Subject: Tabletop SCARA robot arm

We build assembly cells for small pumps and switchgear. Operators still carry parts between trays, a press and a tester by hand. We want a four-axis tabletop SCARA robot arm to take that over, about 3,000 a year.

It needs 600 mm reach and 200 mm vertical stroke. At full reach it should cover at least 240° round the front, and straight ahead it should work in to 240 mm from its own axis. Raised, the bare tool end must clear fixtures 130 mm high; lowered, it must reach the mounting plate. It carries up to 6 kg and presses down with 100 N.

Top speeds, each axis alone, are 375°/s at the shoulder, 600°/s at the elbow, 1,100 mm/s vertically and 2,000°/s at the tool. Slower with heavy loads is fine. A tool load of 0.1 kg m² should make half a turn in 0.4 s. Positions must repeat within 0.05 mm, and 6 kg at full reach may lower the tool by 0.5 mm at most.

A power cut must not drop the load, and operators must be able to free the tool by hand. Restarts need no homing and no batteries. If shoulder or elbow runs away at full speed and load, the arm must stop itself before anything else is struck.

It bolts down with four M8 on a 150 mm square. The base may take 190 by 300 mm without plugs, the whole 700 mm in height, and the mass 17 kg without cables. Our grippers clamp on a 25 mm round spindle, with hoses through a 16 mm bore. At the arm we need 15 signal wires, a network socket, two 6 mm air lines and one 4 mm.

Our separate controller holds the drives and supplies 1,100 W from 200 V single phase, through a power and a signal connector with M25 threads. Use is indoors, IP20.

I gather you have machining, sheet metal, fabrication and electronics assembly in house, and foundries, forges, moulders, extruders, gear cutters, platers and drive makers outside.

## Design

**Sharing out 600 mm**

I start with what moves. The load and the spindle come to about 6.9 kg, or 68 N. Stretched out, 6.9 kg × 0.6² gives 2.5 kg m² about the shoulder. A forearm of some 9.4 kg centred near 0.4 m adds 1.5, and the link and the parts' own inertia about 0.2. At 375°/s (6.54 rad/s) those 4.2 kg m² hold 90 J. About the elbow I estimate 1.46 kg m², which holds 80 J at 600°/s. The loaded arm's weight tilts the shoulder with about 80 N m.

Two equal links of 300 mm would reach further in and ease the elbow: the load's share there would be 0.62 kg m² instead of 0.97. But the forearm has to house the lift and roll drives between elbow and spindle. With my 255 mm lift belt, a 300 mm forearm would put the lift motor 48 mm ahead of the elbow axis and 35 mm to one side, into the elbow motor. I choose 225 and 375 mm. With the elbow at ±150° the inner radius is 212 mm.

**Shoulder and elbow**

Backlash decides the gearing. Three arc minutes in a planetary gearbox would be 0.5 mm at 600 mm, ten times the allowed error. Strain wave units avoid that, and their crossed roller bearings take the tilt without a second bearing above.

Both motors are 200 W, 0.637 N m and 5,000 rpm. At the shoulder 80:1 gives exactly 375°/s and 51 N m before losses; I count on 40 N m continuous and 120 N m peak. That peak could give the loaded arm 120 / 4.2 = 29 rad/s². At the elbow 50:1 gives 600°/s. There the reducer sets the limits, 25 N m rated and 56 N m peak, which is 38 rad/s². Stretched out, it also swings the forearm with the shoulder, some 2.4 kg m², which limits the shoulder to 56 / 2.4 = 23 rad/s² and 0.28 s to full speed. The controller must limit the current accordingly.

The shoulder motor hangs inside the pedestal, shaft up. The elbow motor stands on the forearm, shaft down, which leaves the first link a plain casting 51 mm deep.

**One shaft that lifts and turns**

A lift screw beside a plain splined spindle is the obvious layout. With the screw 40 mm to one side, though, 100 N of pressing puts a 4 N m couple on the spindle's guide, and a carriage has to travel inside the cover. I use one hollow shaft, 25 mm outside and 18 mm inside, with ball screw and spline tracks. A turning spline nut below sets the angle, and a turning ball nut above sets the height.

The screw's lead is 25 mm. A 100 W motor drives the ball nut by a 32 to 60 tooth belt, so one motor turn moves the shaft 13.3 mm and 5,000 rpm gives 1,111 mm/s. Its 0.318 N m gives 150 N before losses, 135 N after. At the 400 N peak the belt pulls 56 N, or about 62 with losses; 9 mm of width allows 180 N.

For 2,000°/s the roll axis needs 15:1. In one stage, a 20 tooth pinion would need a 300 tooth wheel 286 mm across, more than twice the nose's width. Two stages, 20:75 and 20:80, fit. The second belt pulls 13 N m / 38.2 mm = 340 N at the peak, so it is 20 mm wide, good for 400 N.

Both small motors need brakes. The hanging 68 N would otherwise turn the ball nut, or turn the shaft down through a held nut with 68 × 25 / 2π = 0.27 N m. A 0.48 N m brake on the lift motor holds 226 N at the shaft. A button on the arm releases the brakes. All four encoders count turns without power or battery.

**Castings that must not sag**

At 3,000 a year, dies pay for the pedestal, first link and forearm frame. All three are A380, painted, and milled only where something seats. The link is an open channel with 5.5 mm walls. An open channel twists easily, so full-depth ribs form a cup round the shoulder reducer, and a spine and diagonals run on to the elbow. The frame is a tray with 3.5 mm walls. A 7.94 mm aluminium plate, which also centres the ball nut, sits on twelve posts 16 mm above the walls and closes its front half to a box.

The covers are moulded ABS; the upper has a 2.5 mm wall. Brackets and panels are laser-cut sheet steel, bent where needed, because the volume does not repay press tools. The large pulleys start as bar with finished belt grooves, then are turned.

**Ninety joules in a 12 mm gap**

Urethane buffers alone would need some 70 cm³ for 90 J. There are 12 mm between pedestal pad and link, and 11 mm between link and forearm. So I let steel fold. A hardened 16 mm pin in the moving part meets a thin urethane pad on a mild steel ring, whose foot rests on a cast abutment. The ring has a 5 mm wall and is 9.53 mm thick. Four plastic hinges give 4 × (300 MPa × 9.53 × 5² / 4) / 7.5 mm = 9.5 kN, so 90 J take 9.5 mm. The drive's peak presses with only 120 / 0.085 = 1.4 kN, which leaves the ring elastic.

The shoulder motor's rotor and wave generator, geared 80:1, add some 9 J. With the drive still pushing, 99 J / 8.1 kN make 12.2 mm, or 8.2° at the pin. The pin meets its pad at 129° and squeezes it by about 1 mm, so the link should stop near 138°. It meets the conduit gland at about 142°, which a range of 132° would let it reach; the shoulder's range therefore ends at 128°. But this takes the elbow as rigid. Stretched out, that needs some 360 N m, so it will give way and the forearm swing on.

Mild steel can be much harder than its minimum, so the abutments and pins must bear 18 kN. At a 6 mm lever the pin sees 108 N m / 402 mm³ = 270 MPa, where hardened steel bears over 1,000; the abutments have still to be worked out. A folded ring is replaced with its pad.

**Fourteen lines past two joints**

The motor shafts fill the reducers' centres, so the lines cannot pass there without hollow units and more belts. A conduit rises behind the column and arches to a swivel above the elbow. Inside the forearm the bundle runs in a spiral sleeve with 40 mm bends and is tied to a bracket. Both conduit ends swivel. The price is a sector behind the pedestal that the controller must keep the tool out of, and twist of up to ±169° in the forearm. Only robot cable rated for about 360° a metre will do.

**Assembly and service**

The shoulder motor and reducer go into the pedestal as one unit from above, then the link with the elbow reducer, then the frame with its spline nut and second belt. Each remaining belt is laid in before its motor; the motor's pulley is lowered into the slack loop and jacked back. The shaft comes down with its ball nut and plate, located by two dowels. The rear panel carries its connectors and a shelf of sockets, and draws out 100 mm for plugging in.

**Against the brief**

- Reach 600 mm and stroke 200 mm: met. Coverage is 256° at full reach (240° asked) and the inner radius 212 mm (240 asked): met. The tool end stands 155 mm above the plate raised, clear of 130 mm fixtures, and 45 mm below it lowered: met.
- 6 kg and 100 N: met by calculation for the lift drive, with 135 N continuous. The reducers' bearings have still to be checked for the 80 N m tilt and for a blow on the stops.
- Speeds: met for each axis alone. The ball nut must follow the roll axis, so lifting at full roll speed can fall to about 970 mm/s.
- Half turn: 13 N m on 0.1 kg m² takes 0.31 s of the 0.4 allowed; met by calculation.
- Repeatability: to be tested.
- Sag: to be worked out, then tested. I estimate 0.3 to 0.4 of the 0.5 mm through the castings; the reducers' tilt must be added, and the link stiffened if the sum is over. The shallow link is the soft place, and low natural frequencies with 6 kg may lengthen settling.
- Power cut and restart: met; the lift brake holds 226 N against 68, and the encoders keep count. Hand release: met only while the controller supplies 24 V to the brakes, and the load must then be held by hand; with the supply off it is missed. Both brakes need levers that reach outside the cover and work without supply. The brakes built into the motors have none, so brakes with levers have to be found and given room under the cover. Contacts in the controller, closed when they have no current, short both small motors' windings whenever their drives are off, so that a freed load sinks slowly, at a speed still to be tested.
- Runaway: missed with both joints far round to one side, where the forearm can strike the conduit before a stop acts. A separate monitor of both joints' angles and speeds must cut and short the motors early enough to stop clear of the conduit; braking angles have to be measured, and moves nearby may slow. Elsewhere, and at the shoulder's stops, where the sum leaves some 4° to the conduit gland, it is to be crash tested, after the forearm's swing past the yielding elbow is worked out and the monitor set for it. The roll axis has no hard stop, so its hoses rely on the controller.
- Base 172 by 273 mm, within 190 by 300: met. The raised shaft ends at 585 mm, but the conduit's arch rises as its ends come together, so height is to be tested.
- Mass: missed. Base 6.3, link 2.8, forearm 9.4 and shaft 0.9 kg make 19.4 kg, 14% over. The forearm, with its three motors, is nearly half of it. Thinner castings would sag more: is 19.4 kg acceptable to you?
- Mounting, spindle, services and connectors: met, with four M8 on 150 mm, a 25 mm shaft bored 18 mm, 15 pins, RJ45, two 6 mm and one 4 mm air unions, and two M25 threads. The motors are rated 600 W, but shoulder and elbow together can peak at 120 × 6.54 + 56 × 10.5 = 1,370 W; the controller must keep the total within 1,100 W.
- IP20: to be tested. The widest gap round the shaft is 9 mm.

The model that follows has neither the brakes' levers nor the monitor. It can't be released until hand release and runaway are put right; the mass waits for your answer.

design.py (build123d, millimetres) builds the pieces and their assembly, and ends with product, the parts list, where each made piece names the folder of its shop programs. Its other words: bodies: what moves as one, the first standing still; joins: how the copies of a body hold; joints: a tree, each at 0 in the pose drawn; flexible: thin and springy; couples: gears, screws, belts and cables; cables: drawn only; order: each copy with the way it comes from, and how far; show: about six seconds of the product at work; stands: false if it is held, hung or bolted down; mounted: what a wall, door or bench holds; in_place: wound, tied or threaded where it sits; yearly: how many are made in a year; spec: the ratings, loads, sizes and flows of such a product; drives: what moves each axis; tools: tool points with their payload; unit: two parts of one bought reducer or screw. Part 1 of 4:

FILE: design.py
"""Four-axis tabletop SCARA robot, 600 mm reach, 200 mm stroke."""

import math
from collections import namedtuple
from functools import cache
from itertools import accumulate

from build123d import *


# ---- Axes. Heights are above the table; each link has x along it, from its own axis.
ARM1, ARM2 = 225, 375
J1_POSE, J2_POSE = -70, 98  # from the stretched arm, which points at -y
J1_RANGE, J2_RANGE, STROKE, J4_RANGE = 128, 150, 200, 360
OVERTRAVEL = 1  # degrees from the end of a range to its bumper
CENTRE = [(0, 0)]
NOSE = [(ARM2, 0)]

# ---- Shop standards
PITCH = {3: 0.5, 4: 0.7, 5: 0.8, 8: 1.25, 10: 1.5, 12: 1.75}
TAP_DRILL = {3: 2.5, 4: 3.3, 5: 4.2}
THREAD_DEPTH = {3: 8, 4: 10, 5: 11.5}  # of blind holes
CLEAR = {3: 3.4, 4: 4.5, 5: 5.5, 8: 9}
COUNTERBORE = {3: 6.5, 4: 8, 5: 9.5, 8: 17}
CAP_HEAD = {3: (5.5, 2.5), 4: (7, 3), 5: (8.5, 4), 8: (13, 6)}  # ISO 4762: head, key
PAN_HEAD = {3: (5.6, 2.4), 4: (8, 3.1)}  # ISO 7045: head, height
WASHER = {4: (9, 4.3, 0.8), 8: (16, 8.4, 1.6)}  # ISO 7089: outside, bore, thickness
LOCK_NUT = {3: (5.5, 2.4), 4: (7, 3.2), 10: (13, 2.5), 12: (15, 2.5), 22: (26, 5), 25: (30, 3.5), 32: (36, 4)}  # across flats, height
Clinch = namedtuple("Clinch", "hole knurl shank d height")
CLINCH = {3: Clinch(4.2, 4.3, 1.4, 6.3, 1.5), 4: Clinch(5.4, 5.5, 1.4, 7.9, 2)}  # self-clinching nuts for sheet from 1.4
LEAD_IN = 0.5
FIT = 0.03  # a pilot is this much under its bore
PRESS = 0.03  # a dowel's hole is this much under the dowel
REAM_RELIEF = 0.8  # the drill goes this much deeper than the reamer
STOCK = 0.6  # on cast faces that are machined
DRAFT = 1.5
RIB, ROOT_FILLET = 3, 1
SHEET, THIN_SHEET, THICK_SHEET, PLATE = 1.9, 1.21, 3.04, 4.76  # 14, 18 and 11 gauge, 3/16 inch
CORD, GROOVE_W, GROOVE_DEPTH = 1.5, 2.1, 1.15  # O-rings


def polar(radius, angle, centre=(0, 0)):
    return centre[0] + radius * math.cos(math.radians(angle)), centre[1] + radius * math.sin(math.radians(angle))


def circle_of(count, diameter, start=0, centre=(0, 0)):
    return [polar(diameter / 2, start + 360 * k / count, centre) for k in range(count)]


def both_sides(*spots):
    return [(x, side * y) for x, y in spots for side in (1, -1)]


def corners(length, width, centre=(0, 0)):
    return [(centre[0] + a * length / 2, centre[1] + b * width / 2) for a, b in ((1, 1), (-1, 1), (-1, -1), (1, -1))]


def tan(angle):
    return math.tan(math.radians(angle))


# ---- Servo motors and strain wave units
Motor = namedtuple("Motor", "side flange body brake encoder pilot pcd screws shaft shaft_length rotor")
MOTOR_200 = Motor(60, 6, 70, 0, 25, 50, 70, 4, 14, 30, 30)
MOTOR_100 = Motor(40, 5, 52, 32, 18, 30, 46, 2, 8, 25, 20)
PILOT_H, SHAFT_FLAT = 2.5, 0.5
BRAKE_HUB_D, BRAKE_DISC_D, BRAKE_DISC_T, BRAKE_DISC_Z = 14, 30, 2, -MOTOR_100.body - 9
KEY_W, KEY_SEAT, KEYWAY_DEPTH, MOTOR_KEY_L, MOTOR_KEY_Z = 3, 1.8, 1.4, 16, 16  # DIN 6885 section; 40 mm servos take it on their 8 mm shaft too
Plug = namedtuple("Plug", "thick wide across")
POWER_PLUG, ENCODER_PLUG = Plug(9, 13, 7.5), Plug(6, 16, -8.5)  # one is thicker, the other wider: neither enters the other's socket
CONTROL_PLUG, USER_PLUG = Plug(7.5, 14.5, 0), Plug(5.5, 19, 0)  # likewise
PLUG_L, PLUG_NOSE, SOCKET_L, SOCKET_WALL = 14, 8, 10, 1.5
PANEL_SOCKET_L, PANEL_SEAT, WING_GAP, WING_T, WING_BARB = 18, 8, 1, 0.8, 0.6  # sockets that snap into a plate
Reducer = namedtuple("Reducer", "ratio od length spline_d spline_h teeth_d spline_pcd output_pcd screw seal output_seal hub")
REDUCER_25 = Reducer(80, 110, 44.5, 85, 14, 63, 77, 102, 4, 68, 90, 14)
REDUCER_20 = Reducer(50, 90, 33, 70, 11, 50, 62, 84, 3, 53, 72, 4)
HUB_D, HUB_SCREW_Z, PAD_D, PAD_T = 28, -0.5, 3, 1
HUB_NOSE_D, HUB_SHOULDER, HUB_VENT = 20, 2.5, 8


def spline_holes(unit):
    return circle_of(16, unit.spline_pcd, 11.25)


def output_holes(unit, centre=(0, 0)):
    return circle_of(12, unit.output_pcd, 15, centre)


def motor_holes(motor):
    return circle_of(motor.screws, motor.pcd, 45)


# ---- Pedestal
FOOT, FOOT_CORNER, FOOT_TOP, FOOT_RELIEF, FOOT_FALL = 172, 10, 13, 2, 0.6
FOOT_BOLTS, FOOT_SEAT = corners(150, 150), 11.5
FOOT_GRIP = FOOT_SEAT + WASHER[8][2]
TABLE_BOLT_L = 16  # the bolts are 25 long and go 12 into the user's table; they are drawn broken off just inside it
FOOT_PAD = 22
FOOT_RIM, FOOT_POCKET, FOOT_RIB, FOOT_RIB_SPREAD = 4, 7, 7, 13
FOOT_DOWELS, FOOT_DOWEL_D, FOOT_DOWEL_DEPTH = [(-76, 0), (76, 0)], 6, 6
COLUMN_R, COLUMN_FILLET, COLUMN_TOP = 66.5, 7, 168
RIM_R, RIM_Z, RIM_TAPER_Z, RIM_EDGE = 69, 150, 139, 2
ROOM_R, CEILING, CORE_DRAFT, FLANGE_BORE, LINTEL_R = 63, 163, 0.8, 96, 60.5
BOX_W, BOX_REAR, BOX_WALL, BOX_FRONT, BOX_FLOOR, BOX_ROOF = 130, 165, 3.5, 23, 11, 162  # cable box
BOX_SCREWS = corners(121.5, 112, (0, 80))  # across and up on the rear face
BOTTOM_SCREWS, BOTTOM_SEAT, BOTTOM_THREAD = circle_of(4, 140, 20), 4, 5.6
CONDUIT_FOOT, CONDUIT_THREAD, CONDUIT_PITCH = (0, 136), 32, 1.5
GLAND_SEAT = COLUMN_TOP + 3
SLEEVE_D, SLEEVE_BORE, SLEEVE_L = 28, 24, 12  # silicone wrap round the harness under each tie
TIE_BAR_Y, TIE_BAR_SCREWS, TIE_BAR_THREAD = CONDUIT_FOOT[1] + SLEEVE_D / 2, [(-23, 151), (23, 151)], 7.5  # across and up

# ---- Shoulder
FLANGE_TOP, FLANGE_SPIGOT, FLANGE_HOLE = 180, 3, 64
FLANGE_T = FLANGE_TOP - COLUMN_TOP
FLANGE_FLAT, MARK_W, MARK_DEPTH = 65, 1.6, 0.8  # the flat in front bears the mark of J1's origin
FLANGE_LIP_D, FLANGE_LIP = 96, 2.5  # centres the circular spline on the motor
FLANGE_SCREWS, FLANGE_SEAT, SPLINE_SEAT = circle_of(6, 120), 6.5, 8
ADAPTER_D, ADAPTER_T, ADAPTER_SPIGOT, ADAPTER_SCREWS = 93, 8, 7, [polar(41.5, angle) for angle in (22.5, 157.5, 247.5, 292.5)]
SPIGOT_SEAL, SPIGOT_SEAL_Z, MOTOR_SEAL = 61, ADAPTER_T + 3.5, 53  # O-rings under the grease
ADAPTER_Z, SPIGOT_D = COLUMN_TOP - FLANGE_SPIGOT - ADAPTER_T, FLANGE_HOLE - 0.05

# ---- First link
LINK_BOTTOM, LINK_TOP, LINK_R1, LINK_R2, LINK_EDGE = 182, 233, 62, 59, 3
LINK_WALL, LINK_ROOF, LINK_RIB_Z, LINK_NODES = 5.5, 228, 184, (136, 186)
CUP_R, CUP_ANGLE = 62, 40  # three ribs of the link's full depth close its walls to a cup round the shoulder's reducer
LINK_SEAT, LINK_REGISTER, LINK_SEAT_BORE, LINK_SCREW_SEAT = FLANGE_TOP + REDUCER_25.length, 3, 86, 228.5
LIP_TIE_W, LIP_TIE_ANGLE = 8, 76  # fills the thin wedge where the lip that centres this reducer meets each wall
ELBOW_SEAT, ELBOW_PAD_Z, ELBOW_WEB_Z = 231, 224, 226.5
LINK_SIDE_NODES, NODE_D, NODE_CORE = both_sides((114, 26)), 22, 14  # hollow bosses in which four ribs meet
STRIKER_RIB, ABUTMENT_RIB, ABUTMENT_RIB_Z = 6, 5, 212
ELBOW = [(ARM1, 0)]

# ---- Stops: a hardened pin in the moving link meets the urethane bumper on one of two steel crush rings, which a cast abutment backs
J1_STOP_R, J2_STOP_R = 85, 110
PIN_D, PIN_OUT = 16, 10
PIN_L, PIN_LEAD, PIN_EDGE = 50, 3, 1  # ISO 8734
PIN_BOSS_D, PIN_CORE, PIN_DRILL, PIN_SHOULDER = 26, 12.5, 15.5, 2.5
PIN_DEPTH = PIN_L - PIN_OUT
CRUSH_D, CRUSH_WALL, CRUSH_T, CRUSH_FILLET = 32, 5, 9.53, 2  # 3/8 inch plate
CRUSH_NOSE, CRUSH_TAIL, CRUSH_SCREW_X, CRUSH_SEAT = 19, 22, 16.5, 6.2  # from the ring's centre and underside
CRUSH_LUG_W, CRUSH_FOOT_W = 12, 18  # the tail spreads to a foot on the abutment
BUMPER_T, BUMPER_H = 2, 9
STOP_LEAN = 3  # each ring lies along the chord of the pin's stroke
ABUTMENT_W, ABUTMENT_BACK, ABUTMENT_CORNER, ABUTMENT_DRAFT, ABUTMENT_STOCK = 22, 8, 2, 2, 0.8
STOP_PAD, STOP_PAD_X, STOP_PAD_TOP = (40, 6.6), 4, COLUMN_TOP + 2
STOP_POCKET, STOP_POCKET_Y, STOP_POCKET_FLOOR = (34, 10), 94, COLUMN_TOP - 1
STOP_CORE, LINK_STOP_CORES = 5, [(101, 0), (108, 0)]  # cored holes keep the abutments' walls even
BASE_STOP_CORES = [(side * x, y) for x, y in ((24, 91), (31, 98), (23, 99)) for side in (1, -1)]


def stop_places(joint, radius, travel):
    """Both crush rings of a joint, with x along the blow; the pin meets their bumpers just past its travel."""
    pins = [(side, joint * Rot(0, 0, side * (travel + OVERTRAVEL)) * Pos(radius, 0)) for side in (1, -1)]
    return [pin * Rot(0, 0, side * (90 + STOP_LEAN)) * Pos(PIN_D / 2 + BUMPER_T + CRUSH_NOSE, 0) for side, pin in pins]


def stop_spots(stops, along, across=0):
    return [tuple((stop * Pos(along, side * across)).position)[:2] for stop, side in zip(stops, (1, -1))]


BASE_STOPS = stop_places(Pos(0, 0, STOP_PAD_TOP) * Rot(0, 0, -90), J1_STOP_R, J1_RANGE)
LINK_STOPS = stop_places(Pos(ARM1, 0, LINK_TOP), J2_STOP_R, J2_RANGE)
BASE_STOP_SCREWS, LINK_STOP_SCREWS = [stop_spots(stops, CRUSH_SCREW_X) for stops in (BASE_STOPS, LINK_STOPS)]
LINK_STRIKER, FRAME_STRIKER = [(J1_STOP_R, 0)], [(J2_STOP_R, 0)]

# ---- Top cover. Its plan is two circles and their tangents; other outlines are set in from it.
TAIL_X, TAIL_R, NOSE_R, COVER_WALL = -4, 80, 61, 2.5
SKIRT_Z, LEDGE_Z, LEDGE_TOP, SKIRT_INSET, WALL_INSET, WALL_DRAFT = 248, 323, 326, 2.5, 6, 3
Slope = namedtuple("Slope", "top knee angle blend")
ROOF, CREASE = Slope(455, 68, 14.5, 15), Slope(423, 175, 17.5, 95)
BEVEL_W, ROOF_EDGE, CREASE_EDGE = 17.5, 2.5, 3
TURRET_R, TURRET_NECK, TURRET_TOP, TURRET_ROOT_R, TURRET_ROOT_X, TURRET_BLEND = 24, 398, 408, 38, 371, 3
WINDOW_X, WINDOW_W = (-44, 183), 56
SCALLOP_R, SCALLOP_DEPTH, SCALLOP_Z = 15, 12.5, 329
DIMPLE_D, DIMPLE_BOSS_D, DIMPLE_DRAFT = 6.5, 10, 18
SIDE_ANGLE = math.degrees(math.acos((TAIL_R - NOSE_R) / (ARM2 - TAIL_X)))


def plan_point(x, inset, angle=SIDE_ANGLE):
    """The point of the forearm's outline that lies out from x on its centre line."""
    return polar(TAIL_R + (NOSE_R - TAIL_R) * (x - TAIL_X) / (ARM2 - TAIL_X) - inset, angle, (x, 0))


def height(slope, x):
    """Level, then a blend, then a straight fall toward the nose."""
    run = x - slope.knee
    drop = run if run > slope.blend else max(run + slope.blend, 0) ** 2 / (4 * slope.blend)
    return slope.top - drop * tan(slope.angle)


# ---- Forearm frame
FRAME_Z, FRAME_INSET, DRUM_R, DRUM_Z = 244, 7.5, 52, 235
FRAME_FLOOR, FRAME_WALL, FRAME_RIM, FRAME_DRAFT = 248, 3.5, 310, 1.2
DECK_SEAT, DECK_TOP, DECK_REGISTER, DECK_SCREW_SEAT = ELBOW_SEAT + REDUCER_20.length, 271.5, 2.5, 268
PAD_Z, PAD_TOP, POST_D, POST_TOP, POST_INSET = 243, 250, 8, 326, 13.5
STOP_BOSS_TOP, STOP_BOSS_RIB = FRAME_Z + PIN_DEPTH + PIN_SHOULDER, 4
POST_DRAFT, POST_TIE = 0.7, 7
TRUSS_X, TRUSS_TOP = (102, 205), 271  # where the diagonal ribs meet the walls; the belts pass over them
FINS, FIN_PITCH, FIN_T, FIN_REACH, FIN_Z = 9, 7, 2.5, 62, 237
COVER_STATIONS = [(320, SIDE_ANGLE), (TAIL_X, 108)]
COVER_SCREWS = both_sides(*(plan_point(x, POST_INSET, angle) for x, angle in COVER_STATIONS))
SCALLOPS = both_sides(*(plan_point(x, WALL_INSET + SCALLOP_DEPTH - SCALLOP_R, angle) for x, angle in COVER_STATIONS))
SUPPORT_X, SUPPORT_PITCH, SUPPORT_FOOT_Y = 33, 50, 63
SUPPORT_SCREWS = corners(SUPPORT_PITCH, 2 * SUPPORT_FOOT_Y, (SUPPORT_X, 0))
BRACKET_W, BRACKET_SCREWS = 90, both_sides((207, 36), (285, 36))
NUT_PLATE_SCREWS = both_sides(*(plan_point(x, POST_INSET + 2) for x in (TRUSS_X[1], 245, 285)), (346, 48), polar(47, 40, NOSE[0]))
NUT_PLATE_DOWELS, DOWEL_D, DOWEL_L = both_sides((ARM2, 47)), 4, 12

# ---- Bottom cover: three steps, each (rear x, rear radius, nose radius, underside)
PAN_STEPS, PAN_WALL, PAN_DRAFT = [(276, 38, 48, 229), (264, 24, 35, 217), (ARM2, 30, 30, 201)], 2, 3
PAN_RAMP, PAN_HOLE = ((330, 217), (235, 222)), 42
PAN_SCREWS, PAN_EAR_D, PAN_EAR_T = both_sides((ARM2, 48), (248, 33)), 10, 2.5

# ---- Ball screw spline
SHAFT_D, SHAFT_L, SHAFT_Z, LEAD = 25, 430, 155, 25
SHAFT_BORE = 18
NUT_D, NUT_RING_D, NUT_FLANGE_D, NUT_FLANGE_T, NUT_PCD, PULLEY_PCD = 45, 56, 72, 6, 64, 37
SPLINE_NUT_Z, SCREW_NUT_Z, NUT_END_D, NUT_BODY_L = (202, 254), (306, 361), 36, 49
BUFFER_BORE, LOWER_BUFFER_T, UPPER_BUFFER_T = 27, 4, 8  # urethane washers on the nuts' ends
NUT_PLATE_T, NUT_PLATE_INSET, NUT_PLATE_REAR = 7.94, 9.5, 200
NUT_PLATE_TOP = POST_TOP + NUT_PLATE_T
NUT_SCREWS, PULLEY_SCREWS = circle_of(6, NUT_PCD, 0, NOSE[0]), circle_of(4, PULLEY_PCD, 45)
COLLAR_D, COLLAR_H, COLLAR_Z = 40, 14, (182, SHAFT_Z + SHAFT_L - 14)
COLLAR_SLIT, COLLAR_SCREW_X, COLLAR_SEAT, COLLAR_COUNTERBORE, COLLAR_THREAD_END = 1.5, 16.5, 4, 7, -7
COLLAR_PITCH, COLLAR_TURN, COLLAR_SPOT = 1.5, 150, 1.5  # the top collar screws onto the shaft, M25 x 1.5; depth of the set screws' seats
COLLAR_SPOT_D = 4.2

# ---- Belt drives, 3GT (3 mm pitch, curvilinear teeth), which may pull 20 N a mm of width
# At the motors' peak J3's belt pulls 62 N of 180, J4's first 100 of 180 and its second 340 of 400.
BELT_PITCH, BELT_BACK, BELT_LAND = 3, 0.88, 0.38
TOOTH_H, TOOTH_TIP_R, TOOTH_FLANK_R, TOOTH_FLANK_OFFSET, TOOTH_ROOT_R, GROOVE_PLAY = 1.14, 0.85, 1.52, 0.61, 0.25, 0.03
Belt = namedtuple("Belt", "teeth width small large z angle")
LIFT_BELT = Belt(216, 9, 32, 60, 306, -8)
FIRST_BELT = Belt(130, 9, 20, 75, 284, 12)
SECOND_BELT = Belt(120, 20, 20, 80, 266, 0)


def pitch_radius(teeth):
    return teeth * BELT_PITCH / (2 * math.pi)


def centres(belt):
    """The distance between the pulleys at which the belt is taut."""
    small, large = pitch_radius(belt.small), pitch_radius(belt.large)
    distance = free = (belt.teeth * BELT_PITCH - math.pi * (small + large)) / 2
    for _ in range(12):
        lean = math.asin((large - small) / distance)
        distance = (free - lean * (large - small)) / math.cos(lean)
    return distance


IDLER = polar(-centres(SECOND_BELT), SECOND_BELT.angle, NOSE[0])
J3_MOTOR = polar(-centres(LIFT_BELT), LIFT_BELT.angle, NOSE[0])
J4_MOTOR = polar(-centres(FIRST_BELT), FIRST_BELT.angle, IDLER)
PULLEY_FLANGE, PULLEY_HUB, PULLEY_HUB_D, PULLEY_BORE, PULLEY_PLAY = 1, 6.5, 18, 27, 2
LIFT_REGISTER, ROLL_REGISTER, ROLL_PULLEY_H, PULLEY_WEB, PULLEY_RECESS = 9, 2, 23, 6, 66
IDLER_TEETH_H, IDLER_PULLEY_H, IDLER_HUB_D = 11, 17, 24
RING_SEAT, RING_HUB_D, RING_SCREWS = 1.2, 52, circle_of(4, 59)
PINION_TOP = SECOND_BELT.z + (SECOND_BELT.width + PULLEY_PLAY) / 2 + PULLEY_FLANGE
PLATE_OVER_BELT = 8  # underside of a motor plate above its belt's middle
PLATE_SLOTS, PLATE_TRAVEL, JACK_Z = [(34, 0), (-38, 14), (-38, -14)], 4, -13
MOTOR_PLATE_PATH = [(-52, -20), (-52, 0), (44, 0)]
J3_UNIT = Pos(*J3_MOTOR, LIFT_BELT.z + PLATE_OVER_BELT) * Rot(0, 0, LIFT_BELT.angle)
J4_UNIT = Pos(*J4_MOTOR, FIRST_BELT.z + PLATE_OVER_BELT) * Rot(0, 0, FIRST_BELT.angle)


def unit_posts(unit):
    return [tuple((unit * Pos(*slot)).position)[:2] for slot in PLATE_SLOTS]


# ---- Intermediate shaft on two 6000 bearings
BEARING_BORE, BEARING_RACE_D, BEARING_D, BEARING_W, SPACER_D, SPACER_H = 10, 15.1, 26, 8, 14, 6
JOURNAL_D, SPACER_BORE, OUTER_SPACER_D = BEARING_BORE + 0.005, BEARING_BORE + 0.2, BEARING_D - 0.2  # journal k5
IDLER_Z, IDLER_HEAD, IDLER_STEP, IDLER_END, IDLER_BORE = 226, 2, 23, 69.5, 10
# The end screw clamps both pulleys face to face, which passes 5 N m without play against a peak of 3.3; the key backs it up.
IDLER_KEY_L, IDLER_KEY_Z, END_WASHER = 36, 50.5, (16, 4.3, 2)
HOLDER_D, HOLDER_FLANGE_D, HOLDER_FLANGE_T, HOLDER_ENDS, HOLDER_LIP_D, HOLDER_HOLE = 33, 60, 5, (-2, 25.5), 22, 38
HOLDER_SLOTS, HOLDER_TRAVEL = circle_of(4, 47, 45), 3
CIRCLIP_Z, CIRCLIP_T, CIRCLIP_GROOVE_D, CIRCLIP_GROOVE_W = 22.2, 1.2, 27.2, 1.3  # DIN 472, bore 26
HOLDER_SCREWS = [(IDLER[0] + x, IDLER[1] + y) for x, y in HOLDER_SLOTS]
CAM_D, CAM_THROW, CAM_KEY, CAM_KEY_Y = 24, 2, 5, 8  # an eccentric pushes the holder back to tension the second belt
CAM_PIVOT = [(IDLER[0] + (HOLDER_FLANGE_D + CAM_D) / 2, -CAM_THROW)]

# ---- User plate; places on its slope are measured from the bend
USER_Z, USER_W, USER_REAR, USER_RUN = 449.5, 66, -47, 124
USER_SLOPE = Pos(ROOF.knee, 0, USER_Z) * Rot(0, ROOF.angle, 0)
SWIVEL_AT, LAMP_AT = (-19, 0), (SUPPORT_X, -8)
USER_AIR_6, USER_AIR_4, BUTTON_AT, USER_DSUB, USER_LAN = [(27, 12), (51, 12)], (27, -12), (51, -12), (74, 0), (94, 0)
USER_SCREWS, USER_FRONT_SCREWS, ROOF_SCREWS = corners(SUPPORT_PITCH, 44, (SUPPORT_X, 0)), both_sides((111, 22)), both_sides((113, 35))
AIR_THREAD, LAMP_THREAD, BUTTON_THREAD, RECEPTACLE_THREAD, PANEL_PLAY = {4: 10, 6: 12}, 22, 12, 25, 0.3
AIR_OUT, AIR_IN, LAMP_IN, BUTTON_IN, DSUB_IN, LAN_IN, RECEPTACLE_IN, GLAND_IN = 18, 12, 18, 16, 8, 16, 12, 9
DSUB_REAR, DSUB_CUTOUT, DSUB_PITCH = (10.7, 27.5), (12, 29), 33.3  # IEC 60807-3 shell A, mounted from the front
LAN_CUTOUT, LAN_PITCH = (16, 18), 27  # RJ45 coupler
CONDUIT_D, GLAND_BORE, SWIVEL_H, ELBOW_RISE, ELBOW_ANGLE, CAP_D, CAP_SPAN = 33, 27, 19, 6, 45, 45, (18, 45)
SWIVEL_SEAM, ELBOW_CAP_D = 10, 48
SWIVEL_LUG, SWIVEL_STOP = 3, 11  # lugs keep each swivel so many degrees short of half a turn from its middle


def on_slope(run, above=0):
    spot = (USER_SLOPE * Pos(run, 0, above)).position
    return spot.X, spot.Z


def socket_screws(spot, pitch):
    return [(spot[0], spot[1] + side * pitch / 2) for side in (1, -1)]


USER_PLATE_PATH = [(USER_REAR, USER_Z), on_slope(0), on_slope(USER_RUN)]
SUPPORT_W, SUPPORT_RISER, SUPPORT_WINDOW, SUPPORT_EARTH = 66, 36, (30, 80), (54, 0)
SUPPORT_PATH = [(15, USER_Z - THICK_SHEET), (SUPPORT_RISER, USER_Z - THICK_SHEET), (SUPPORT_RISER, POST_TOP), (67.5, POST_TOP)]
STAY_X, STAY_TOP = on_slope(126, -SHEET)
BRACKET_PATH = [on_slope(105, -SHEET), (STAY_X, STAY_TOP), (STAY_X, NUT_PLATE_TOP), (292, NUT_PLATE_TOP)]
STAY_W = 82

# ---- Boards and the base's rear plates (across and up on the rear face)
BOARD, BOARD_T, BOARD_PITCH, STANDOFF_D, STANDOFF_H = (64, 42), 1.6, (56, 34), 4.2, 8
ARM_BOARDS, BASE_BOARD = both_sides((246, 23)), (31, 0)
CONNECTOR_PLATE, CONNECTOR_PLATE_Z = (BOX_W, 158), 87
SUB_PLATE, SUB_PLATE_Z, SUB_WINDOW = (104, 52), 68, (78, 38)
SUB_SCREWS, POWER_AT, SIGNAL_AT = corners(92, 40, (0, SUB_PLATE_Z)), (20, SUB_PLATE_Z), (-20, SUB_PLATE_Z)
BASE_AIR_6, BASE_AIR_4, BASE_DSUB, BASE_LAN = [(-21, 106), (21, 106)], (21, 126), (-40, 120), (40, 120)
SHELF_Z, SHELF_W, SHELF_L, SHELF_SCREWS, SHELF_EARTHS = 18, 104, 68, [(-25, 31), (25, 31)], [(51, -43), (51, 43)]
CABLE_PLATE_PATH = [(0, 21), (0, 0), (SHELF_L + SHEET, 0), (SHELF_L + SHEET, 68)]
# The shelf's wall has a socket for each motor with an earth screw over it, and a fifth socket for the control lead
SOCKET_PITCH, SOCKET_Z, MOTOR_EARTH_Z = 20, 41, 79
*MOTOR_SOCKETS_AT, CONTROL_SOCKET_AT = [((k - 2) * SOCKET_PITCH, SOCKET_Z) for k in range(5)]
MOTOR_EARTHS_AT = [(across, MOTOR_EARTH_Z) for across, _ in MOTOR_SOCKETS_AT]
TIE_BAR_W, TIE_NECK, TIE_W, TIE_Z = 30, 24, 4.8, 115

# ---- The harness twists in a fixed sleeve, which loops down behind the J2 motor and over it to a tie
ARM_TIE = (57, SUPPORT_RISER - SLEEVE_D / 2, 392)
LOOP_D, LOOP_BORE, LOOP_R, LOOP_X, LOOP_W, LOOP_BOTTOM = 26, 25, 40, -48, 84, 290
LOOP = [(*SWIVEL_AT, 448), (*SWIVEL_AT, 423), (-30, 38, 389), (LOOP_X, LOOP_W / 2, LOOP_BOTTOM), (LOOP_X, -LOOP_W / 2, LOOP_BOTTOM),
        (-20, -36, 435), (29, *ARM_TIE[1:]), (ARM_TIE[0] - SLEEVE_L / 2, *ARM_TIE[1:])]
CLIP_SCREW, CLIP_BOSS_D, CLIP_W, CLIP_WALL, CLIP_RISE = [(-54, 0)], 7, 9, 2, 7

LAMP_D, LAMP_H, BUTTON_D, BUTTON_H, GLAND_H, CAP_GRIP, LUG_T, LUG_L = 26, 12, 18, 8, 35, 12, 0.8, 13
GLAND_HEX_H, NECK_H, BEAD_D, BEAD_SPAN = 6, 19, 35, (12, 15)  # base gland
STAR_WASHER = (8, 4.3, 0.5)  # DIN 6798, pressed flat


# ======== Features that the pieces share; each works on the part being built
def turned(profile, at=CENTRE, mode=Mode.ADD):
    """A profile of (radius, z) revolved about upright axes."""
    body = Solid.revolve(Face(Wire.make_polygon([(r, 0, z) for r, z in profile])), 360, Axis.Z)
    with Locations(*at):
        add(body, mode=mode)


def rounds(d, z0, z1, at=CENTRE, mode=Mode.ADD):
    with Locations(*[(x, y, (z0 + z1) / 2) for x, y in at]):
        Cylinder(d / 2, abs(z1 - z0), mode=mode)


def holes(d, z0, z1, at=CENTRE):
    rounds(d, z0, z1, at, Mode.SUBTRACT)


def block(length, width, z0, z1, at=CENTRE, mode=Mode.ADD):
    with Locations(*[(x, y, (z0 + z1) / 2) for x, y in at]):
        Box(length, width, abs(z1 - z0), mode=mode)


def hexagon(across, z0, z1, mode=Mode.ADD, corner=30):
    outline = Wire.make_polygon([(x, y, z0) for x, y in circle_of(6, across / math.cos(math.pi / 6), corner)])
    add(Solid.extrude(Face(outline), (0, 0, z1 - z0)), mode=mode)


def register(d, mouth, floor, at=CENTRE):
    """A bored seat with its lead-in."""
    way = math.copysign(LEAD_IN, floor - mouth)
    turned([(0, mouth), (d / 2 + LEAD_IN, mouth), (d / 2, mouth + way), (d / 2, floor), (0, floor)], at, Mode.SUBTRACT)


def dowel_holes(d, mouth, floor, at):
    holes(d, mouth, floor, at)
    holes(round(d) - 0.2, mouth, floor + math.copysign(REAM_RELIEF, floor - mouth), at)


def blind_threads(size, mouth, way, at=CENTRE, depth=None):
    """Tapped up (1) or down (-1) from the mouth, and drilled three pitches further."""
    end, core = mouth + way * (depth or THREAD_DEPTH[size]), TAP_DRILL[size] / 2
    floor = end + way * 3 * PITCH[size]
    turned([(0, mouth), (size / 2, mouth), (size / 2, end), (core, end), (core, floor), (0, floor + way * core * tan(20))], at, Mode.SUBTRACT)


def pin_seat(mouth, at):
    """Reamed upward for a stop pin, which lands on the shoulder round the cored hole."""
    holes(PIN_DRILL, mouth, mouth + PIN_DEPTH, at)
    register(PIN_D - PRESS, mouth, mouth + PIN_DEPTH - REAM_RELIEF, at)


def abutment(stops, root):
    """The wedge between the tails of a joint's crush rings, with stock on both faces."""
    inner, outer = [stop_spots(stops, CRUSH_TAIL - ABUTMENT_STOCK, side * ABUTMENT_W / 2) for side in (1, -1)]
    back = stop_spots(stops, CRUSH_TAIL + ABUTMENT_BACK, -ABUTMENT_W / 2)
    with BuildSketch(Plane.XY.offset(root)) as wedge:
        Polygon(*inner[::-1], outer[0], *back, outer[1], align=None)
        fillet(wedge.vertices(), ABUTMENT_CORNER)
    extrude(wedge.sketch, amount=stops[0].position.Z + CRUSH_T - root, taper=ABUTMENT_DRAFT)


def abutment_faces(stops):
    with Locations(*stops):
        block(2 * CRUSH_TAIL, CRUSH_D, 0, CRUSH_T + 1, mode=Mode.SUBTRACT)


def bosses(d, root, tip, at=CENTRE, draft=DRAFT, mode=Mode.ADD):
    """Drafted rounds, d across at the tip."""
    turned([(0, root), (d / 2 + abs(tip - root) * tan(draft), root), (d / 2, tip), (0, tip)], at, mode)


def cored(d, mouth, floor, at=CENTRE, draft=3):
    bosses(d, mouth, floor, at, draft, Mode.SUBTRACT)


def ribs(lines, root, tip, draft=DRAFT, width=RIB, mode=Mode.ADD):
    """Drafted ribs, each from one point of the plan to another."""
    foot, walls = width / 2 + abs(tip - root) * tan(draft), []
    for start, end in lines:
        run = Vector(end) - Vector(start)
        across = Vector(-run.Y, run.X).normalized()
        section = [Vector(*start, z) + across * side for side, z in ((-foot, root), (foot, root), (width / 2, tip), (-width / 2, tip))]
        walls.append(Solid.extrude(Face(Wire.make_polygon(section)), run))
    add(walls, mode=mode)


def root_fillets(builder, z):
    """Rounds the roots of all that stands on the floor at z."""
    fillet(builder.faces().filter_by(Plane.XY).filter_by_position(Axis.Z, z - 0.01, z + 0.01).edges(), ROOT_FILLET)


def oval(x0, r0, x1, r1, z):
    """Two circles on the x axis and their tangents."""
    angle = math.degrees(math.acos((r0 - r1) / (x1 - x0)))
    a, b, c, d = [(*polar(r, side * angle, (x, 0)), z) for x, r, side in ((x0, r0, -1), (x1, r1, -1), (x1, r1, 1), (x0, r0, 1))]
    nose, tail = Edge.make_three_point_arc(b, (x1 + r1, 0, z), c), Edge.make_three_point_arc(d, (x0 - r0, 0, z), a)
    return Face(Wire([Edge.make_line(a, b), nose, Edge.make_line(c, d), tail]))


def forearm_plan(inset, z):
    return oval(TAIL_X, TAIL_R - inset, ARM2, NOSE_R - inset, z)


def bend_angles(path):
    """The turn at each corner of a sheet's path; positive is toward the side that has the thickness."""
    ways = [math.degrees(math.atan2(b[1] - a[1], b[0] - a[0])) for a, b in zip(path, path[1:])]
    return [(after - before + 180) % 360 - 180 for before, after in zip(ways, ways[1:])]


def bent_strip(path, thickness, width):
    """Sheet whose underside follows a path of (x, z); the inner radius of each bend is one thickness."""
    under, turns = [Vector(p) for p in path], [0, *bend_angles(path), 0]
    ways = [(b - a).normalized() for a, b in zip(under, under[1:])]
    over = [p + (Vector(-w.Y, w.X) - w * tan(turn / 2)) * thickness for p, w, turn in zip(under, [ways[0], *ways], turns)]
    with BuildSketch(Plane.XZ) as side:
        Polygon(*under, *over[::-1], align=None)
        for low, high, turn in list(zip(under, over, turns))[1:-1]:
            for corner, outside in ((low, turn > 0), (high, turn < 0)):
                fillet(side.vertices().sort_by_distance(corner)[0], thickness * (2 if outside else 1))
    extrude(side.sketch, amount=width / 2, both=True)


# ======== Die castings
@cache
def column_room():
    with BuildPart() as room:
        bosses(2 * (ROOM_R - CEILING * tan(CORE_DRAFT)), 0, CEILING, draft=CORE_DRAFT)
        fillet(room.edges().sort_by(Axis.Z)[-1], 1.5)
        bosses(9, CEILING + 1, CEILING - 12.5, FLANGE_SCREWS, 3, Mode.SUBTRACT)
    return room.part


@cache
def box_room():
    with BuildPart() as room:
        with BuildSketch(Plane.XZ.offset(-BOX_REAR - STOCK)):
            with Locations((0, (BOX_FLOOR + BOX_ROOF) / 2)):
                RectangleRounded(BOX_W - 2 * BOX_WALL, BOX_ROOF - BOX_FLOOR, 4)
        extrude(amount=BOX_REAR + STOCK - BOX_FRONT, taper=CORE_DRAFT)
        # The column's rim runs on across the box as a lintel
        turned([(0, RIM_Z - 4), (LINTEL_R, RIM_Z), (LINTEL_R, COLUMN_TOP), (0, COLUMN_TOP)], [(0, COLUMN_R - LINTEL_R)], Mode.SUBTRACT)
        with Locations(Plane.XZ):
            bosses(8, 0, -BOX_REAR - 1, BOX_SCREWS, 0.55, Mode.SUBTRACT)
            # Two lugs hang from the roof for the tie bracket
            bosses(8, 0, -TIE_BAR_Y, TIE_BAR_SCREWS, 0.55, Mode.SUBTRACT)
            ribs([(lug, (lug[0], COLUMN_TOP)) for lug in TIE_BAR_SCREWS], 0, -TIE_BAR_Y, 0.55, mode=Mode.SUBTRACT)
    return room.part


def under_foot_top():  # the foot's top falls a little to each side for the slides
    edge = FOOT_TOP - FOOT * tan(FOOT_FALL)
    with BuildPart() as wedge:
        with BuildSketch(Plane.XZ):
            Polygon((-FOOT, -FOOT), (FOOT, -FOOT), (FOOT, edge), (0, FOOT_TOP), (-FOOT, edge), align=None)
        extrude(amount=2 * FOOT, both=True)
    return wedge.part


@cache
def pedestal_casting():
    top, half = COLUMN_TOP + STOCK, FOOT / 2
    with BuildPart() as casting:
        # Foot
        with BuildSketch(Plane.XY.offset(FOOT_TOP + 1)):
            RectangleRounded(FOOT, FOOT, FOOT_CORNER)
        extrude(amount=FOOT_RELIEF - FOOT_TOP - 1, taper=DRAFT)
        add(under_foot_top(), mode=Mode.INTERSECT)
        # Column with its root fillet and rim
        with BuildSketch(Plane.YZ) as column:
            root = FOOT_SEAT - 0.2
            Polygon((0, FOOT_POCKET), (half - 8, FOOT_POCKET), (half - 8, root), (COLUMN_R, root), (COLUMN_R, RIM_TAPER_Z),
                    (RIM_R, RIM_Z), (RIM_R, top - RIM_EDGE), (RIM_R - RIM_EDGE, top), (0, top), align=None)
            for corner in ((COLUMN_R, root), (COLUMN_R, RIM_TAPER_Z), (RIM_R, RIM_Z)):
                fillet(column.vertices().sort_by_distance(corner)[0], COLUMN_FILLET)
        revolve(axis=Axis.Z)
        # Cable box
        with BuildSketch(Plane.XZ) as box:
            with Locations((0, (FOOT_POCKET + top) / 2)):
                Rectangle(BOX_W, top - FOOT_POCKET)
            fillet(box.vertices().group_by(Axis.Y)[0], 4.5)
        extrude(amount=-BOX_REAR - STOCK)
        # The foot is cored from below and stands on a pad at each corner, which two ribs tie to the column
        with BuildSketch(Plane.XY.offset(FOOT_RELIEF)):
            RectangleRounded(FOOT - 2 * FOOT_RIM, FOOT - 2 * FOOT_RIM, FOOT_CORNER)
        extrude(amount=FOOT_POCKET - FOOT_RELIEF, taper=5, mode=Mode.SUBTRACT)
        with BuildSketch(Plane.XY.offset(FOOT_POCKET + 1)):
            with Locations(*corners(FOOT - FOOT_PAD - 1, FOOT - FOOT_PAD - 1)):
                RectangleRounded(FOOT_PAD, FOOT_PAD, FOOT_CORNER)
        extrude(amount=-FOOT_POCKET - 1 - STOCK, taper=DRAFT)
        ribs([(bolt, polar(COLUMN_R, 45 + 90 * k + side * FOOT_RIB_SPREAD)) for k, bolt in enumerate(FOOT_BOLTS) for side in (1, -1)],
             FOOT_POCKET + 1, FOOT_RELIEF, 4, FOOT_RIB)
        bosses(13, FOOT_POCKET + 1, FOOT_RELIEF, FOOT_DOWELS, 4)
        bosses(2 * COLUMN_R, FOOT_POCKET + 1, BOTTOM_SEAT, draft=6)
        bosses(8, FOOT_POCKET + 1, BOTTOM_SEAT, BOTTOM_SCREWS, 6)
        cored(CLEAR[8] - 2, -STOCK, FOOT_TOP, FOOT_BOLTS)
        cored(FOOT_DOWEL_D - 2, FOOT_RELIEF, FOOT_RELIEF + FOOT_DOWEL_DEPTH, FOOT_DOWELS, 4)
        add([column_room(), box_room()], mode=Mode.SUBTRACT)
        # A narrow pad under each of J1's crush rings, and the cored abutment between them
        with BuildSketch(*[Plane(stop * Pos(STOP_PAD_X, 0)).offset(top - 1 - STOP_PAD_TOP) for stop in BASE_STOPS]):
            RectangleRounded(*STOP_PAD, ABUTMENT_CORNER)
        extrude(amount=STOP_PAD_TOP - top + 1, taper=6)
        abutment(BASE_STOPS, top - 1)
        with BuildSketch(Plane.XY.offset(STOP_POCKET_FLOOR)):
            with Locations((0, STOP_POCKET_Y)):
                SlotOverall(*STOP_POCKET)
        extrude(amount=LINK_BOTTOM - STOP_POCKET_FLOOR, taper=-3, mode=Mode.SUBTRACT)
        cored(STOP_CORE, STOP_PAD_TOP + CRUSH_T, STOP_POCKET_FLOOR, BASE_STOP_CORES)
        bosses(CAP_D - 4, top - 1, GLAND_SEAT + STOCK, [CONDUIT_FOOT], 6)
        cored(FLANGE_BORE - 2, top, CEILING - 2)
        cored(2.6, top, top - 14, FLANGE_SCREWS, 2.6)
        cored(CONDUIT_THREAD - 3.5, GLAND_SEAT + STOCK, BOX_ROOF - 2, [CONDUIT_FOOT])
    return casting.part


def make_pedestal():
    with BuildPart() as pedestal:
        add(pedestal_casting())
        block(2 * FOOT, 2 * BOX_REAR, 0, LINK_BOTTOM, mode=Mode.INTERSECT)  # pads and rear face
        holes(2 * RIM_R + 4, COLUMN_TOP, FLANGE_TOP)
        holes(CAP_D, GLAND_SEAT, FLANGE_TOP, [CONDUIT_FOOT])
        register(FLANGE_BORE, COLUMN_TOP, CEILING - 3)
        blind_threads(5, COLUMN_TOP, -1, FLANGE_SCREWS)
        abutment_faces(BASE_STOPS)
        holes(3, STOP_PAD_TOP, BOX_ROOF - 2, BASE_STOP_SCREWS)
        holes(CONDUIT_THREAD, GLAND_SEAT, BOX_ROOF - 5, [CONDUIT_FOOT])
        holes(CLEAR[8], 0, FOOT_TOP, FOOT_BOLTS)  # four M8 on a 150 mm square
        holes(COUNTERBORE[8], FOOT_SEAT, FOOT_TOP + 1, FOOT_BOLTS)
        dowel_holes(FOOT_DOWEL_D, 0, FOOT_RELIEF + FOOT_DOWEL_DEPTH, FOOT_DOWELS)
        blind_threads(3, BOTTOM_SEAT, 1, BOTTOM_SCREWS, BOTTOM_THREAD)
        with Locations(Plane.XZ):
            blind_threads(4, -BOX_REAR, 1, BOX_SCREWS)
            blind_threads(4, -TIE_BAR_Y, 1, TIE_BAR_SCREWS, TIE_BAR_THREAD)
    return pedestal.part


def link_body(wall, bottom, top, edge=0):
    with BuildPart() as body:
        insets = [(wall + (z - LINK_BOTTOM) * tan(DRAFT), z) for z in (bottom, top)]
        loft([oval(0, LINK_R1 - inset, ARM1, LINK_R2 - inset, z) for inset, z in insets], ruled=True)
        if edge:
            fillet(body.edges().group_by(Axis.Z)[-1], edge)
    return body.part


@cache
def first_link_casting():
    over, step, seat = LINK_ROOF + 1, LINK_SEAT - LINK_REGISTER, LINK_SEAT - STOCK
    bore, pad = REDUCER_25.od / 2 - STOCK, REDUCER_20.output_pcd / 2
    with BuildPart() as room:  # the ribbed underside with a seat for each reducer
        extrude(oval(0, LINK_R1 - LINK_WALL, ARM1, LINK_R2 - LINK_WALL, LINK_BOTTOM - 1), amount=LINK_ROOF - LINK_BOTTOM + 1, taper=DRAFT)
        turned([(LINK_SEAT_BORE / 2 - 2.5, over), (CUP_R + 3.2, over), (CUP_R + 1.4, LINK_ROOF - 1), (bore + 2.6, LINK_ROOF - 1.5), (bore + 2, step),
                (bore + 0.9, step), (bore + 0.1, step + 1.1), (bore, seat), (LINK_SEAT_BORE / 2, seat)], mode=Mode.SUBTRACT)
        ribs(zip(both_sides(polar(bore + 1.2, LIP_TIE_ANGLE)), both_sides(polar(CUP_R, LIP_TIE_ANGLE))), over, step, 5, LIP_TIE_W, Mode.SUBTRACT)
        turned([(0, over), (LINK_R2, over), (LINK_R2 - 1, ELBOW_WEB_Z), (pad + 5.5, ELBOW_WEB_Z - 0.5), (pad + 4, ELBOW_PAD_Z),
                (pad - 4, ELBOW_PAD_Z), (pad - 6, ELBOW_WEB_Z), (0, ELBOW_WEB_Z)], ELBOW, Mode.SUBTRACT)
        # A spine and full-depth diagonals run from the cup to the elbow's seat, and keep the open channel from bending and twisting
        corner, wall, node, (near, far) = (CUP_R, CUP_R * tan(CUP_ANGLE / 2)), LINK_R2 - LINK_WALL / 2, LINK_SIDE_NODES[0], LINK_NODES
        paths = [[(CUP_R, 0), corner, (CUP_R * tan(45 - CUP_ANGLE / 2), CUP_R)], [LINK_STRIKER[0], node, (near, wall)],
                 [corner, node, (near, 0), (far, wall), ELBOW[0], polar(LINK_R2, 60, ELBOW[0])]]
        braces = [pair for path in paths for start, end in zip(path, path[1:]) for pair in zip(both_sides(start), both_sides(end))]
        ribs([((CUP_R, 0), ELBOW[0]), *braces], over, LINK_RIB_Z, mode=Mode.SUBTRACT)
        # Three ribs take the blow on the stop pin to both walls and the cup, and a low one lies under J2's abutment
        ribs([(LINK_STRIKER[0], end) for end in (*both_sides((J1_STOP_R, wall)), (CUP_R, 0))], over, LINK_RIB_Z, width=STRIKER_RIB, mode=Mode.SUBTRACT)
        ribs([both_sides((LINK_STOP_SCREWS[0][0], node[1]))], over, ABUTMENT_RIB_Z, width=ABUTMENT_RIB, mode=Mode.SUBTRACT)
        bosses(RIB + 1, over, LINK_RIB_Z - 1, ELBOW, mode=Mode.SUBTRACT)
        bosses(PIN_BOSS_D, over, LINK_BOTTOM, LINK_STRIKER, mode=Mode.SUBTRACT)
        bosses(NODE_D, over, LINK_RIB_Z - 1, LINK_SIDE_NODES, mode=Mode.SUBTRACT)
        root_fillets(room, LINK_ROOF)
    with BuildPart() as casting:
        add(link_body(0, LINK_BOTTOM, LINK_TOP, LINK_EDGE))
        add(room.part, mode=Mode.SUBTRACT)
        cored(REDUCER_20.od - 2 * STOCK, LINK_TOP, ELBOW_SEAT + STOCK, ELBOW, 8)
        cored(PIN_CORE, LINK_BOTTOM, LINK_ROOF - 1, LINK_STRIKER, DRAFT)
        cored(NODE_CORE, LINK_RIB_Z - 1, LINK_ROOF, LINK_SIDE_NODES, DRAFT)
        abutment(LINK_STOPS, LINK_TOP - 1)
        cored(STOP_CORE, LINK_TOP + CRUSH_T, LINK_TOP, LINK_STOP_CORES)
    return casting.part

def make_first_link():
    with BuildPart() as link:
        add(first_link_casting())
        holes(REDUCER_25.od, LINK_SEAT - LINK_REGISTER, LINK_SEAT)  # its lead-in is cast
        holes(CLEAR[4], LINK_SEAT, LINK_TOP, output_holes(REDUCER_25))
        holes(COUNTERBORE[4], LINK_SCREW_SEAT, LINK_TOP, output_holes(REDUCER_25))
        register(REDUCER_20.od, LINK_TOP, ELBOW_SEAT, ELBOW)
        holes(CLEAR[3], ELBOW_PAD_Z, ELBOW_SEAT, output_holes(REDUCER_20, ELBOW[0]))
        pin_seat(LINK_BOTTOM, LINK_STRIKER)
        abutment_faces(LINK_STOPS)
        blind_threads(3, LINK_TOP, -1, LINK_STOP_SCREWS)
    return link.part


def frame_body(wall, bottom, top, edge=0):
    with BuildPart() as body:
        loft([forearm_plan(FRAME_INSET + wall - (z - FRAME_Z) * tan(FRAME_DRAFT), z) for z in (bottom, top)], ruled=True)
        if edge:
            fillet(body.edges().group_by(Axis.Z)[0], edge)
    return body.part


def to_wall(spot):
    """The line from a post to the middle of the frame's wall."""
    x = min(max(spot[0], TAIL_X), ARM2)
    return spot, plan_point(x, FRAME_INSET + 1, math.degrees(math.atan2(spot[1], spot[0] - x)))


WALL_THREADS = COVER_SCREWS + SUPPORT_SCREWS + NUT_PLATE_SCREWS


@cache
def forearm_frame_casting():
    root, deck, wall_posts = FRAME_FLOOR - 1, DECK_TOP + STOCK, WALL_THREADS + NUT_PLATE_DOWELS
    with BuildPart() as casting:
        add(frame_body(0, FRAME_Z, FRAME_RIM, 1))
        add(frame_body(FRAME_WALL, FRAME_FLOOR, FRAME_RIM + 1), mode=Mode.SUBTRACT)
        # Drum over the elbow's reducer, ribbed to the walls
        turned([(0, DRUM_Z), (DRUM_R - 0.3, DRUM_Z), (DRUM_R, FRAME_Z + 1), (DRUM_R - 1.5, deck), (0, deck)])
        spokes = [(polar(DRUM_R - 3, angle), to_wall(polar(reach, angle))[1]) for turn, reach in ((58, 76), (128, 70), (162, 70)) for angle in (turn, -turn)]
        ribs(spokes, root, DECK_TOP - 2)
        # Diagonal ribs carry the twist from the drum to a bulkhead; from there the nut plate closes the tray to a box
        rear, front = [both_sides(plan_point(x, FRAME_INSET + 2)) for x in TRUSS_X]
        ribs([*zip(both_sides(polar(DRUM_R - 3, 30)), rear), *zip(rear, front[::-1]), front], root, TRUSS_TOP)
        # Posts for the motor plates
        for unit in (J3_UNIT, J4_UNIT):
            bosses(POST_D, root, unit.position.Z + STOCK, unit_posts(unit), POST_DRAFT)
            ribs([unit_posts(unit)[1:]], root, unit.position.Z - 2, FRAME_DRAFT)
        # Pads for the spline nut, bearing holder, tension cam, stop pin, bottom cover and harness clip
        for at, d, bore in ((NOSE, NUT_FLANGE_D + 2, NUT_RING_D), ([IDLER], HOLDER_FLANGE_D + 2, HOLDER_HOLE)):
            turned([(0, PAD_Z - STOCK), (d / 2, PAD_Z - STOCK), (d / 2 + 1, FRAME_Z + 1), (d / 2, PAD_TOP), (0, PAD_TOP)], at)
            cored(bore - 2, PAD_TOP, PAD_Z - STOCK, at)
        bosses(CAM_D, FRAME_Z + 1, PAD_Z - STOCK, CAM_PIVOT, 20)
        bosses(10, root, PAD_TOP, CAM_PIVOT, 6)
        bosses(PIN_BOSS_D, root, STOP_BOSS_TOP, FRAME_STRIKER)
        diagonal = tuple(a + (b - a) / 4 for a, b in zip(rear[0], front[1]))
        ribs([(FRAME_STRIKER[0], end) for end in ((DRUM_R - 3, 0), diagonal)], root, TRUSS_TOP - 1, width=STOP_BOSS_RIB)
        ribs([(FRAME_STRIKER[0], unit_posts(J4_UNIT)[1])], root, STOP_BOSS_TOP - 1, width=STOP_BOSS_RIB)
        cored(PIN_CORE, FRAME_Z, STOP_BOSS_TOP, FRAME_STRIKER, DRAFT)
        bosses(8, root, PAD_TOP, PAN_SCREWS[2:], 6)
        bosses(CLIP_BOSS_D, root, deck, CLIP_SCREW)
        root_fillets(casting, FRAME_FLOOR)
        # Posts along the wall for the cover, brackets and nut plate
        bosses(POST_D, root, POST_TOP + STOCK, wall_posts, POST_DRAFT)
        ribs([to_wall(spot) for spot in wall_posts], root, FRAME_RIM - 1, POST_DRAFT, POST_TIE)
        cored(2.5, POST_TOP + STOCK, POST_TOP - 5, wall_posts, 2.5)
        bosses(POST_D + 1, root, TRUSS_TOP + 1, both_sides(plan_point(TRUSS_X[0] - 6, FRAME_INSET + 5.5)))  # for ejectors, where the ribs meet the walls
        # A row of fins ties the drum's front to the floor
        fins = [(k - FINS // 2) * FIN_PITCH for k in range(FINS)]
        ribs([[(math.sqrt(reach ** 2 - y ** 2), y) for reach in (DRUM_R - 2, FIN_REACH)] for y in fins], FRAME_Z + 1, FIN_Z, 4, FIN_T)
        bosses(FIN_T + 0.4, FRAME_Z + 1, FIN_Z, [(math.sqrt(FIN_REACH ** 2 - y ** 2), y) for y in fins], 4)
        # Room for the reducer, with a ring that centres its circular spline
        ring, lip, seat = REDUCER_20.spline_d / 2, DECK_SEAT - DECK_REGISTER, DECK_SEAT - STOCK
        turned([(0, DRUM_Z), (DRUM_R - 4, DRUM_Z), (DRUM_R - 5.2, DECK_TOP - 4.5), (ring + 5, DECK_TOP - 4.5), (ring + 3.5, lip),
                (ring - STOCK + 0.2, lip), (ring - STOCK, seat), (0, seat)], mode=Mode.SUBTRACT)
        root_fillets(casting, DECK_TOP - 4.5)
        cored(MOTOR_200.pilot - 2.2, deck, seat)
    return casting.part


def make_forearm_frame():
    with BuildPart() as frame:
        add(forearm_frame_casting())
        block(3 * ARM2, 3 * TAIL_R, POST_TOP, POST_TOP + 1, mode=Mode.SUBTRACT)
        blind_threads(4, POST_TOP, -1, WALL_THREADS)
        dowel_holes(DOWEL_D - PRESS, POST_TOP, POST_TOP - DOWEL_L / 2, NUT_PLATE_DOWELS)
        for unit in (J3_UNIT, J4_UNIT):
            holes(POST_D + 1, unit.position.Z, unit.position.Z + 1, unit_posts(unit))
            blind_threads(4, unit.position.Z, -1, unit_posts(unit))
        # Elbow: motor above, circular spline below
        holes(2 * DRUM_R, DECK_TOP, DECK_TOP + 1)
        holes(CLIP_BOSS_D + 10, DECK_TOP, DECK_TOP + 1, CLIP_SCREW)
        blind_threads(3, DECK_TOP, -1, CLIP_SCREW)
        register(MOTOR_200.pilot, DECK_TOP, DECK_SEAT - 1)
        register(REDUCER_20.spline_d, DECK_SEAT - DECK_REGISTER, DECK_SEAT)
        holes(CLEAR[3], DECK_SEAT, DECK_TOP, spline_holes(REDUCER_20))
        holes(COUNTERBORE[3], DECK_SCREW_SEAT, DECK_TOP, spline_holes(REDUCER_20))
        holes(4, DECK_TOP, DECK_SEAT - DECK_REGISTER, motor_holes(MOTOR_200))
        # Underside
        holes(NUT_FLANGE_D + 6, PAD_Z - 1, PAD_Z, [*NOSE, IDLER])
        holes(CAM_D + 4, PAD_Z - 1, PAD_Z, CAM_PIVOT)
        register(NUT_RING_D, PAD_Z, PAD_TOP, NOSE)
        holes(HOLDER_HOLE, PAD_Z, PAD_TOP, [IDLER])
        holes(4, PAD_Z, PAD_TOP, NUT_SCREWS + HOLDER_SCREWS + CAM_PIVOT)
        pin_seat(FRAME_Z, FRAME_STRIKER)
        blind_threads(3, FRAME_Z, 1, PAN_SCREWS)
    return frame.part


# ======== Mouldings
def eased(before, corner, after, size):
    """Start, middle and end of the blend that rounds a corner."""
    start, end = [corner + (toward - corner).normalized() * size for toward in (before, after)]
    return start, (start + corner * 2 + end) / 4, end


def hood_section(x, angle, wall):
    """From under the ledge up the side, round the crease, up the bevel, round the eave and out through the roof."""
    z = height(CREASE, plan_point(x, WALL_INSET, angle)[0]) - 0.4 * wall
    inset = WALL_INSET + (z - LEDGE_TOP) * tan(WALL_DRAFT)
    ledge = Vector(*plan_point(x, WALL_INSET + wall - 6 * tan(WALL_DRAFT), angle), LEDGE_TOP - 6)
    crease = Vector(*plan_point(x, inset + wall, angle), z)
    on_roof = [(plan_point(x, inset + BEVEL_W + 0.45 * wall + inward, angle), lift) for inward, lift in ((0, 0), (ROOF_EDGE, 0.7))]
    eave, roof = [Vector(*spot, height(ROOF, spot[0]) - wall + lift) for spot, lift in on_roof]
    points = [ledge, *eased(ledge, crease, eave, CREASE_EDGE), *eased(crease, eave, roof, ROOF_EDGE)]
    return [*points, Vector(points[-1].X, points[-1].Y, ROOF.top + 10)]


def hood(wall):
    tail = [(TAIL_X, 180 - (180 - SIDE_ANGLE) * k / 5) for k in range(5)]
    side = [(TAIL_X + (ARM2 - TAIL_X) * k / 16, SIDE_ANGLE) for k in range(16)]
    nose = [(ARM2, SIDE_ANGLE * (1 - k / 5)) for k in range(6)]
    faces, lowest, highest = [], [], []
    for hand in (1, -1):
        sections = [hood_section(x, hand * angle, wall) for x, angle in tail + side + nose]
        steps = [0, *accumulate((after[0] - before[0]).length for before, after in zip(sections, sections[1:]))]
        rails = []
        for points in zip(*sections):
            ends = [(0, hand * (points[1] - points[0]).length / steps[1], 0), (0, hand * (points[-1] - points[-2]).length / (steps[-2] - steps[-1]), 0)]
            rails.append(Edge.make_spline(list(points), ends, parameters=steps, scale=False))
        for first, last in ((0, 1), (1, 3), (3, 4), (4, 6), (6, 7)):
            faces += Shell.make_loft([Wire([rail]) for rail in rails[first:last + 1]], ruled=last - first == 1).faces()
        lowest.append(rails[0])
        highest.append(rails[-1])
    return Solid(Shell([Face(Wire(lowest)), *faces, Face(Wire(highest))]))


@cache
def cover_body(wall):
    """The top cover's outer shape, or the room that lies a wall inside it."""
    with BuildPart() as body:
        # Hood: drafted sides, a bevel all round, and a roof that falls to the nose
        add(hood(wall))
        with BuildSketch(Plane.XZ) as sky:
            knee, end = (ROOF.knee, ROOF.top - wall), ARM2 + 2 * NOSE_R
            Polygon((-2 * TAIL_R, knee[1]), knee, (end, height(ROOF, end) - wall), (end, 2 * ROOF.top), (-2 * TAIL_R, 2 * ROOF.top), align=None)
            fillet(sky.vertices().sort_by_distance(knee)[0], ROOF.blend / tan(ROOF.angle / 2))
        extrude(amount=2 * TAIL_R, both=True, mode=Mode.SUBTRACT)
        # Skirt and ledge
        foot = SKIRT_Z - (1 if wall else 0)
        loft([forearm_plan(wall, foot), forearm_plan(SKIRT_INSET + wall, LEDGE_Z - 0.45 * wall),
              forearm_plan(WALL_INSET + wall + 1.2, LEDGE_TOP + 1 - 0.45 * wall)], ruled=True)
        # Turret round the shaft
        with BuildSketch(Pos(TURRET_ROOT_X, 0, height(ROOF, TURRET_ROOT_X) - 2 - wall) * Rot(0, ROOF.angle, 0)):
            Circle(TURRET_ROOT_R - 0.55 * wall)
        for z, r in ((TURRET_NECK - 0.3 * wall, TURRET_R + 0.4), (TURRET_TOP + (1 if wall else 0), TURRET_R)):
            with BuildSketch(Pos(ARM2, 0, z)):
                Circle(r - wall)
        loft(ruled=True)
        neck = body.edges().filter_by(lambda edge: edge.is_closed).sort_by(Axis.Z)[0]
        fillet([*body.edges(Select.NEW), neck], TURRET_BLEND + wall)
        # A scallop over each screw
        cored(2 * (SCALLOP_R + wall), ROOF.top, SCALLOP_Z - (SCALLOP_Z - POST_TOP) * wall / COVER_WALL, SCALLOPS, 1)
        # A dimple for the screw at each front corner of the window
        with Locations(USER_SLOPE):
            cored(DIMPLE_D + (DIMPLE_BOSS_D - DIMPLE_D) * wall / COVER_WALL, 4 * COVER_WALL, COVER_WALL - wall, ROOF_SCREWS, DIMPLE_DRAFT)
    return body.part


def make_top_cover():
    with BuildPart() as cover:
        add(cover_body(0))
        add(cover_body(COVER_WALL), mode=Mode.SUBTRACT)
        with BuildSketch(Plane.XY.offset(TURRET_TOP)) as window:
            with Locations((sum(WINDOW_X) / 2, 0)):
                Rectangle(WINDOW_X[1] - WINDOW_X[0], WINDOW_W)
            fillet(window.vertices().group_by(Axis.X)[0], 22)
            fillet(window.vertices().group_by(Axis.X)[-1], 4)
        extrude(amount=ROOF.top - TURRET_TOP + 1, mode=Mode.SUBTRACT)
        holes(CLEAR[4] + 1, POST_TOP - 0.5, SCALLOP_Z + 1, COVER_SCREWS)
        x, z = on_slope(ROOF_SCREWS[0][0], COVER_WALL / 2)
        holes(CLEAR[3] + 0.8, z - COVER_WALL, z + COVER_WALL, both_sides((x, ROOF_SCREWS[0][1])))
    return cover.part
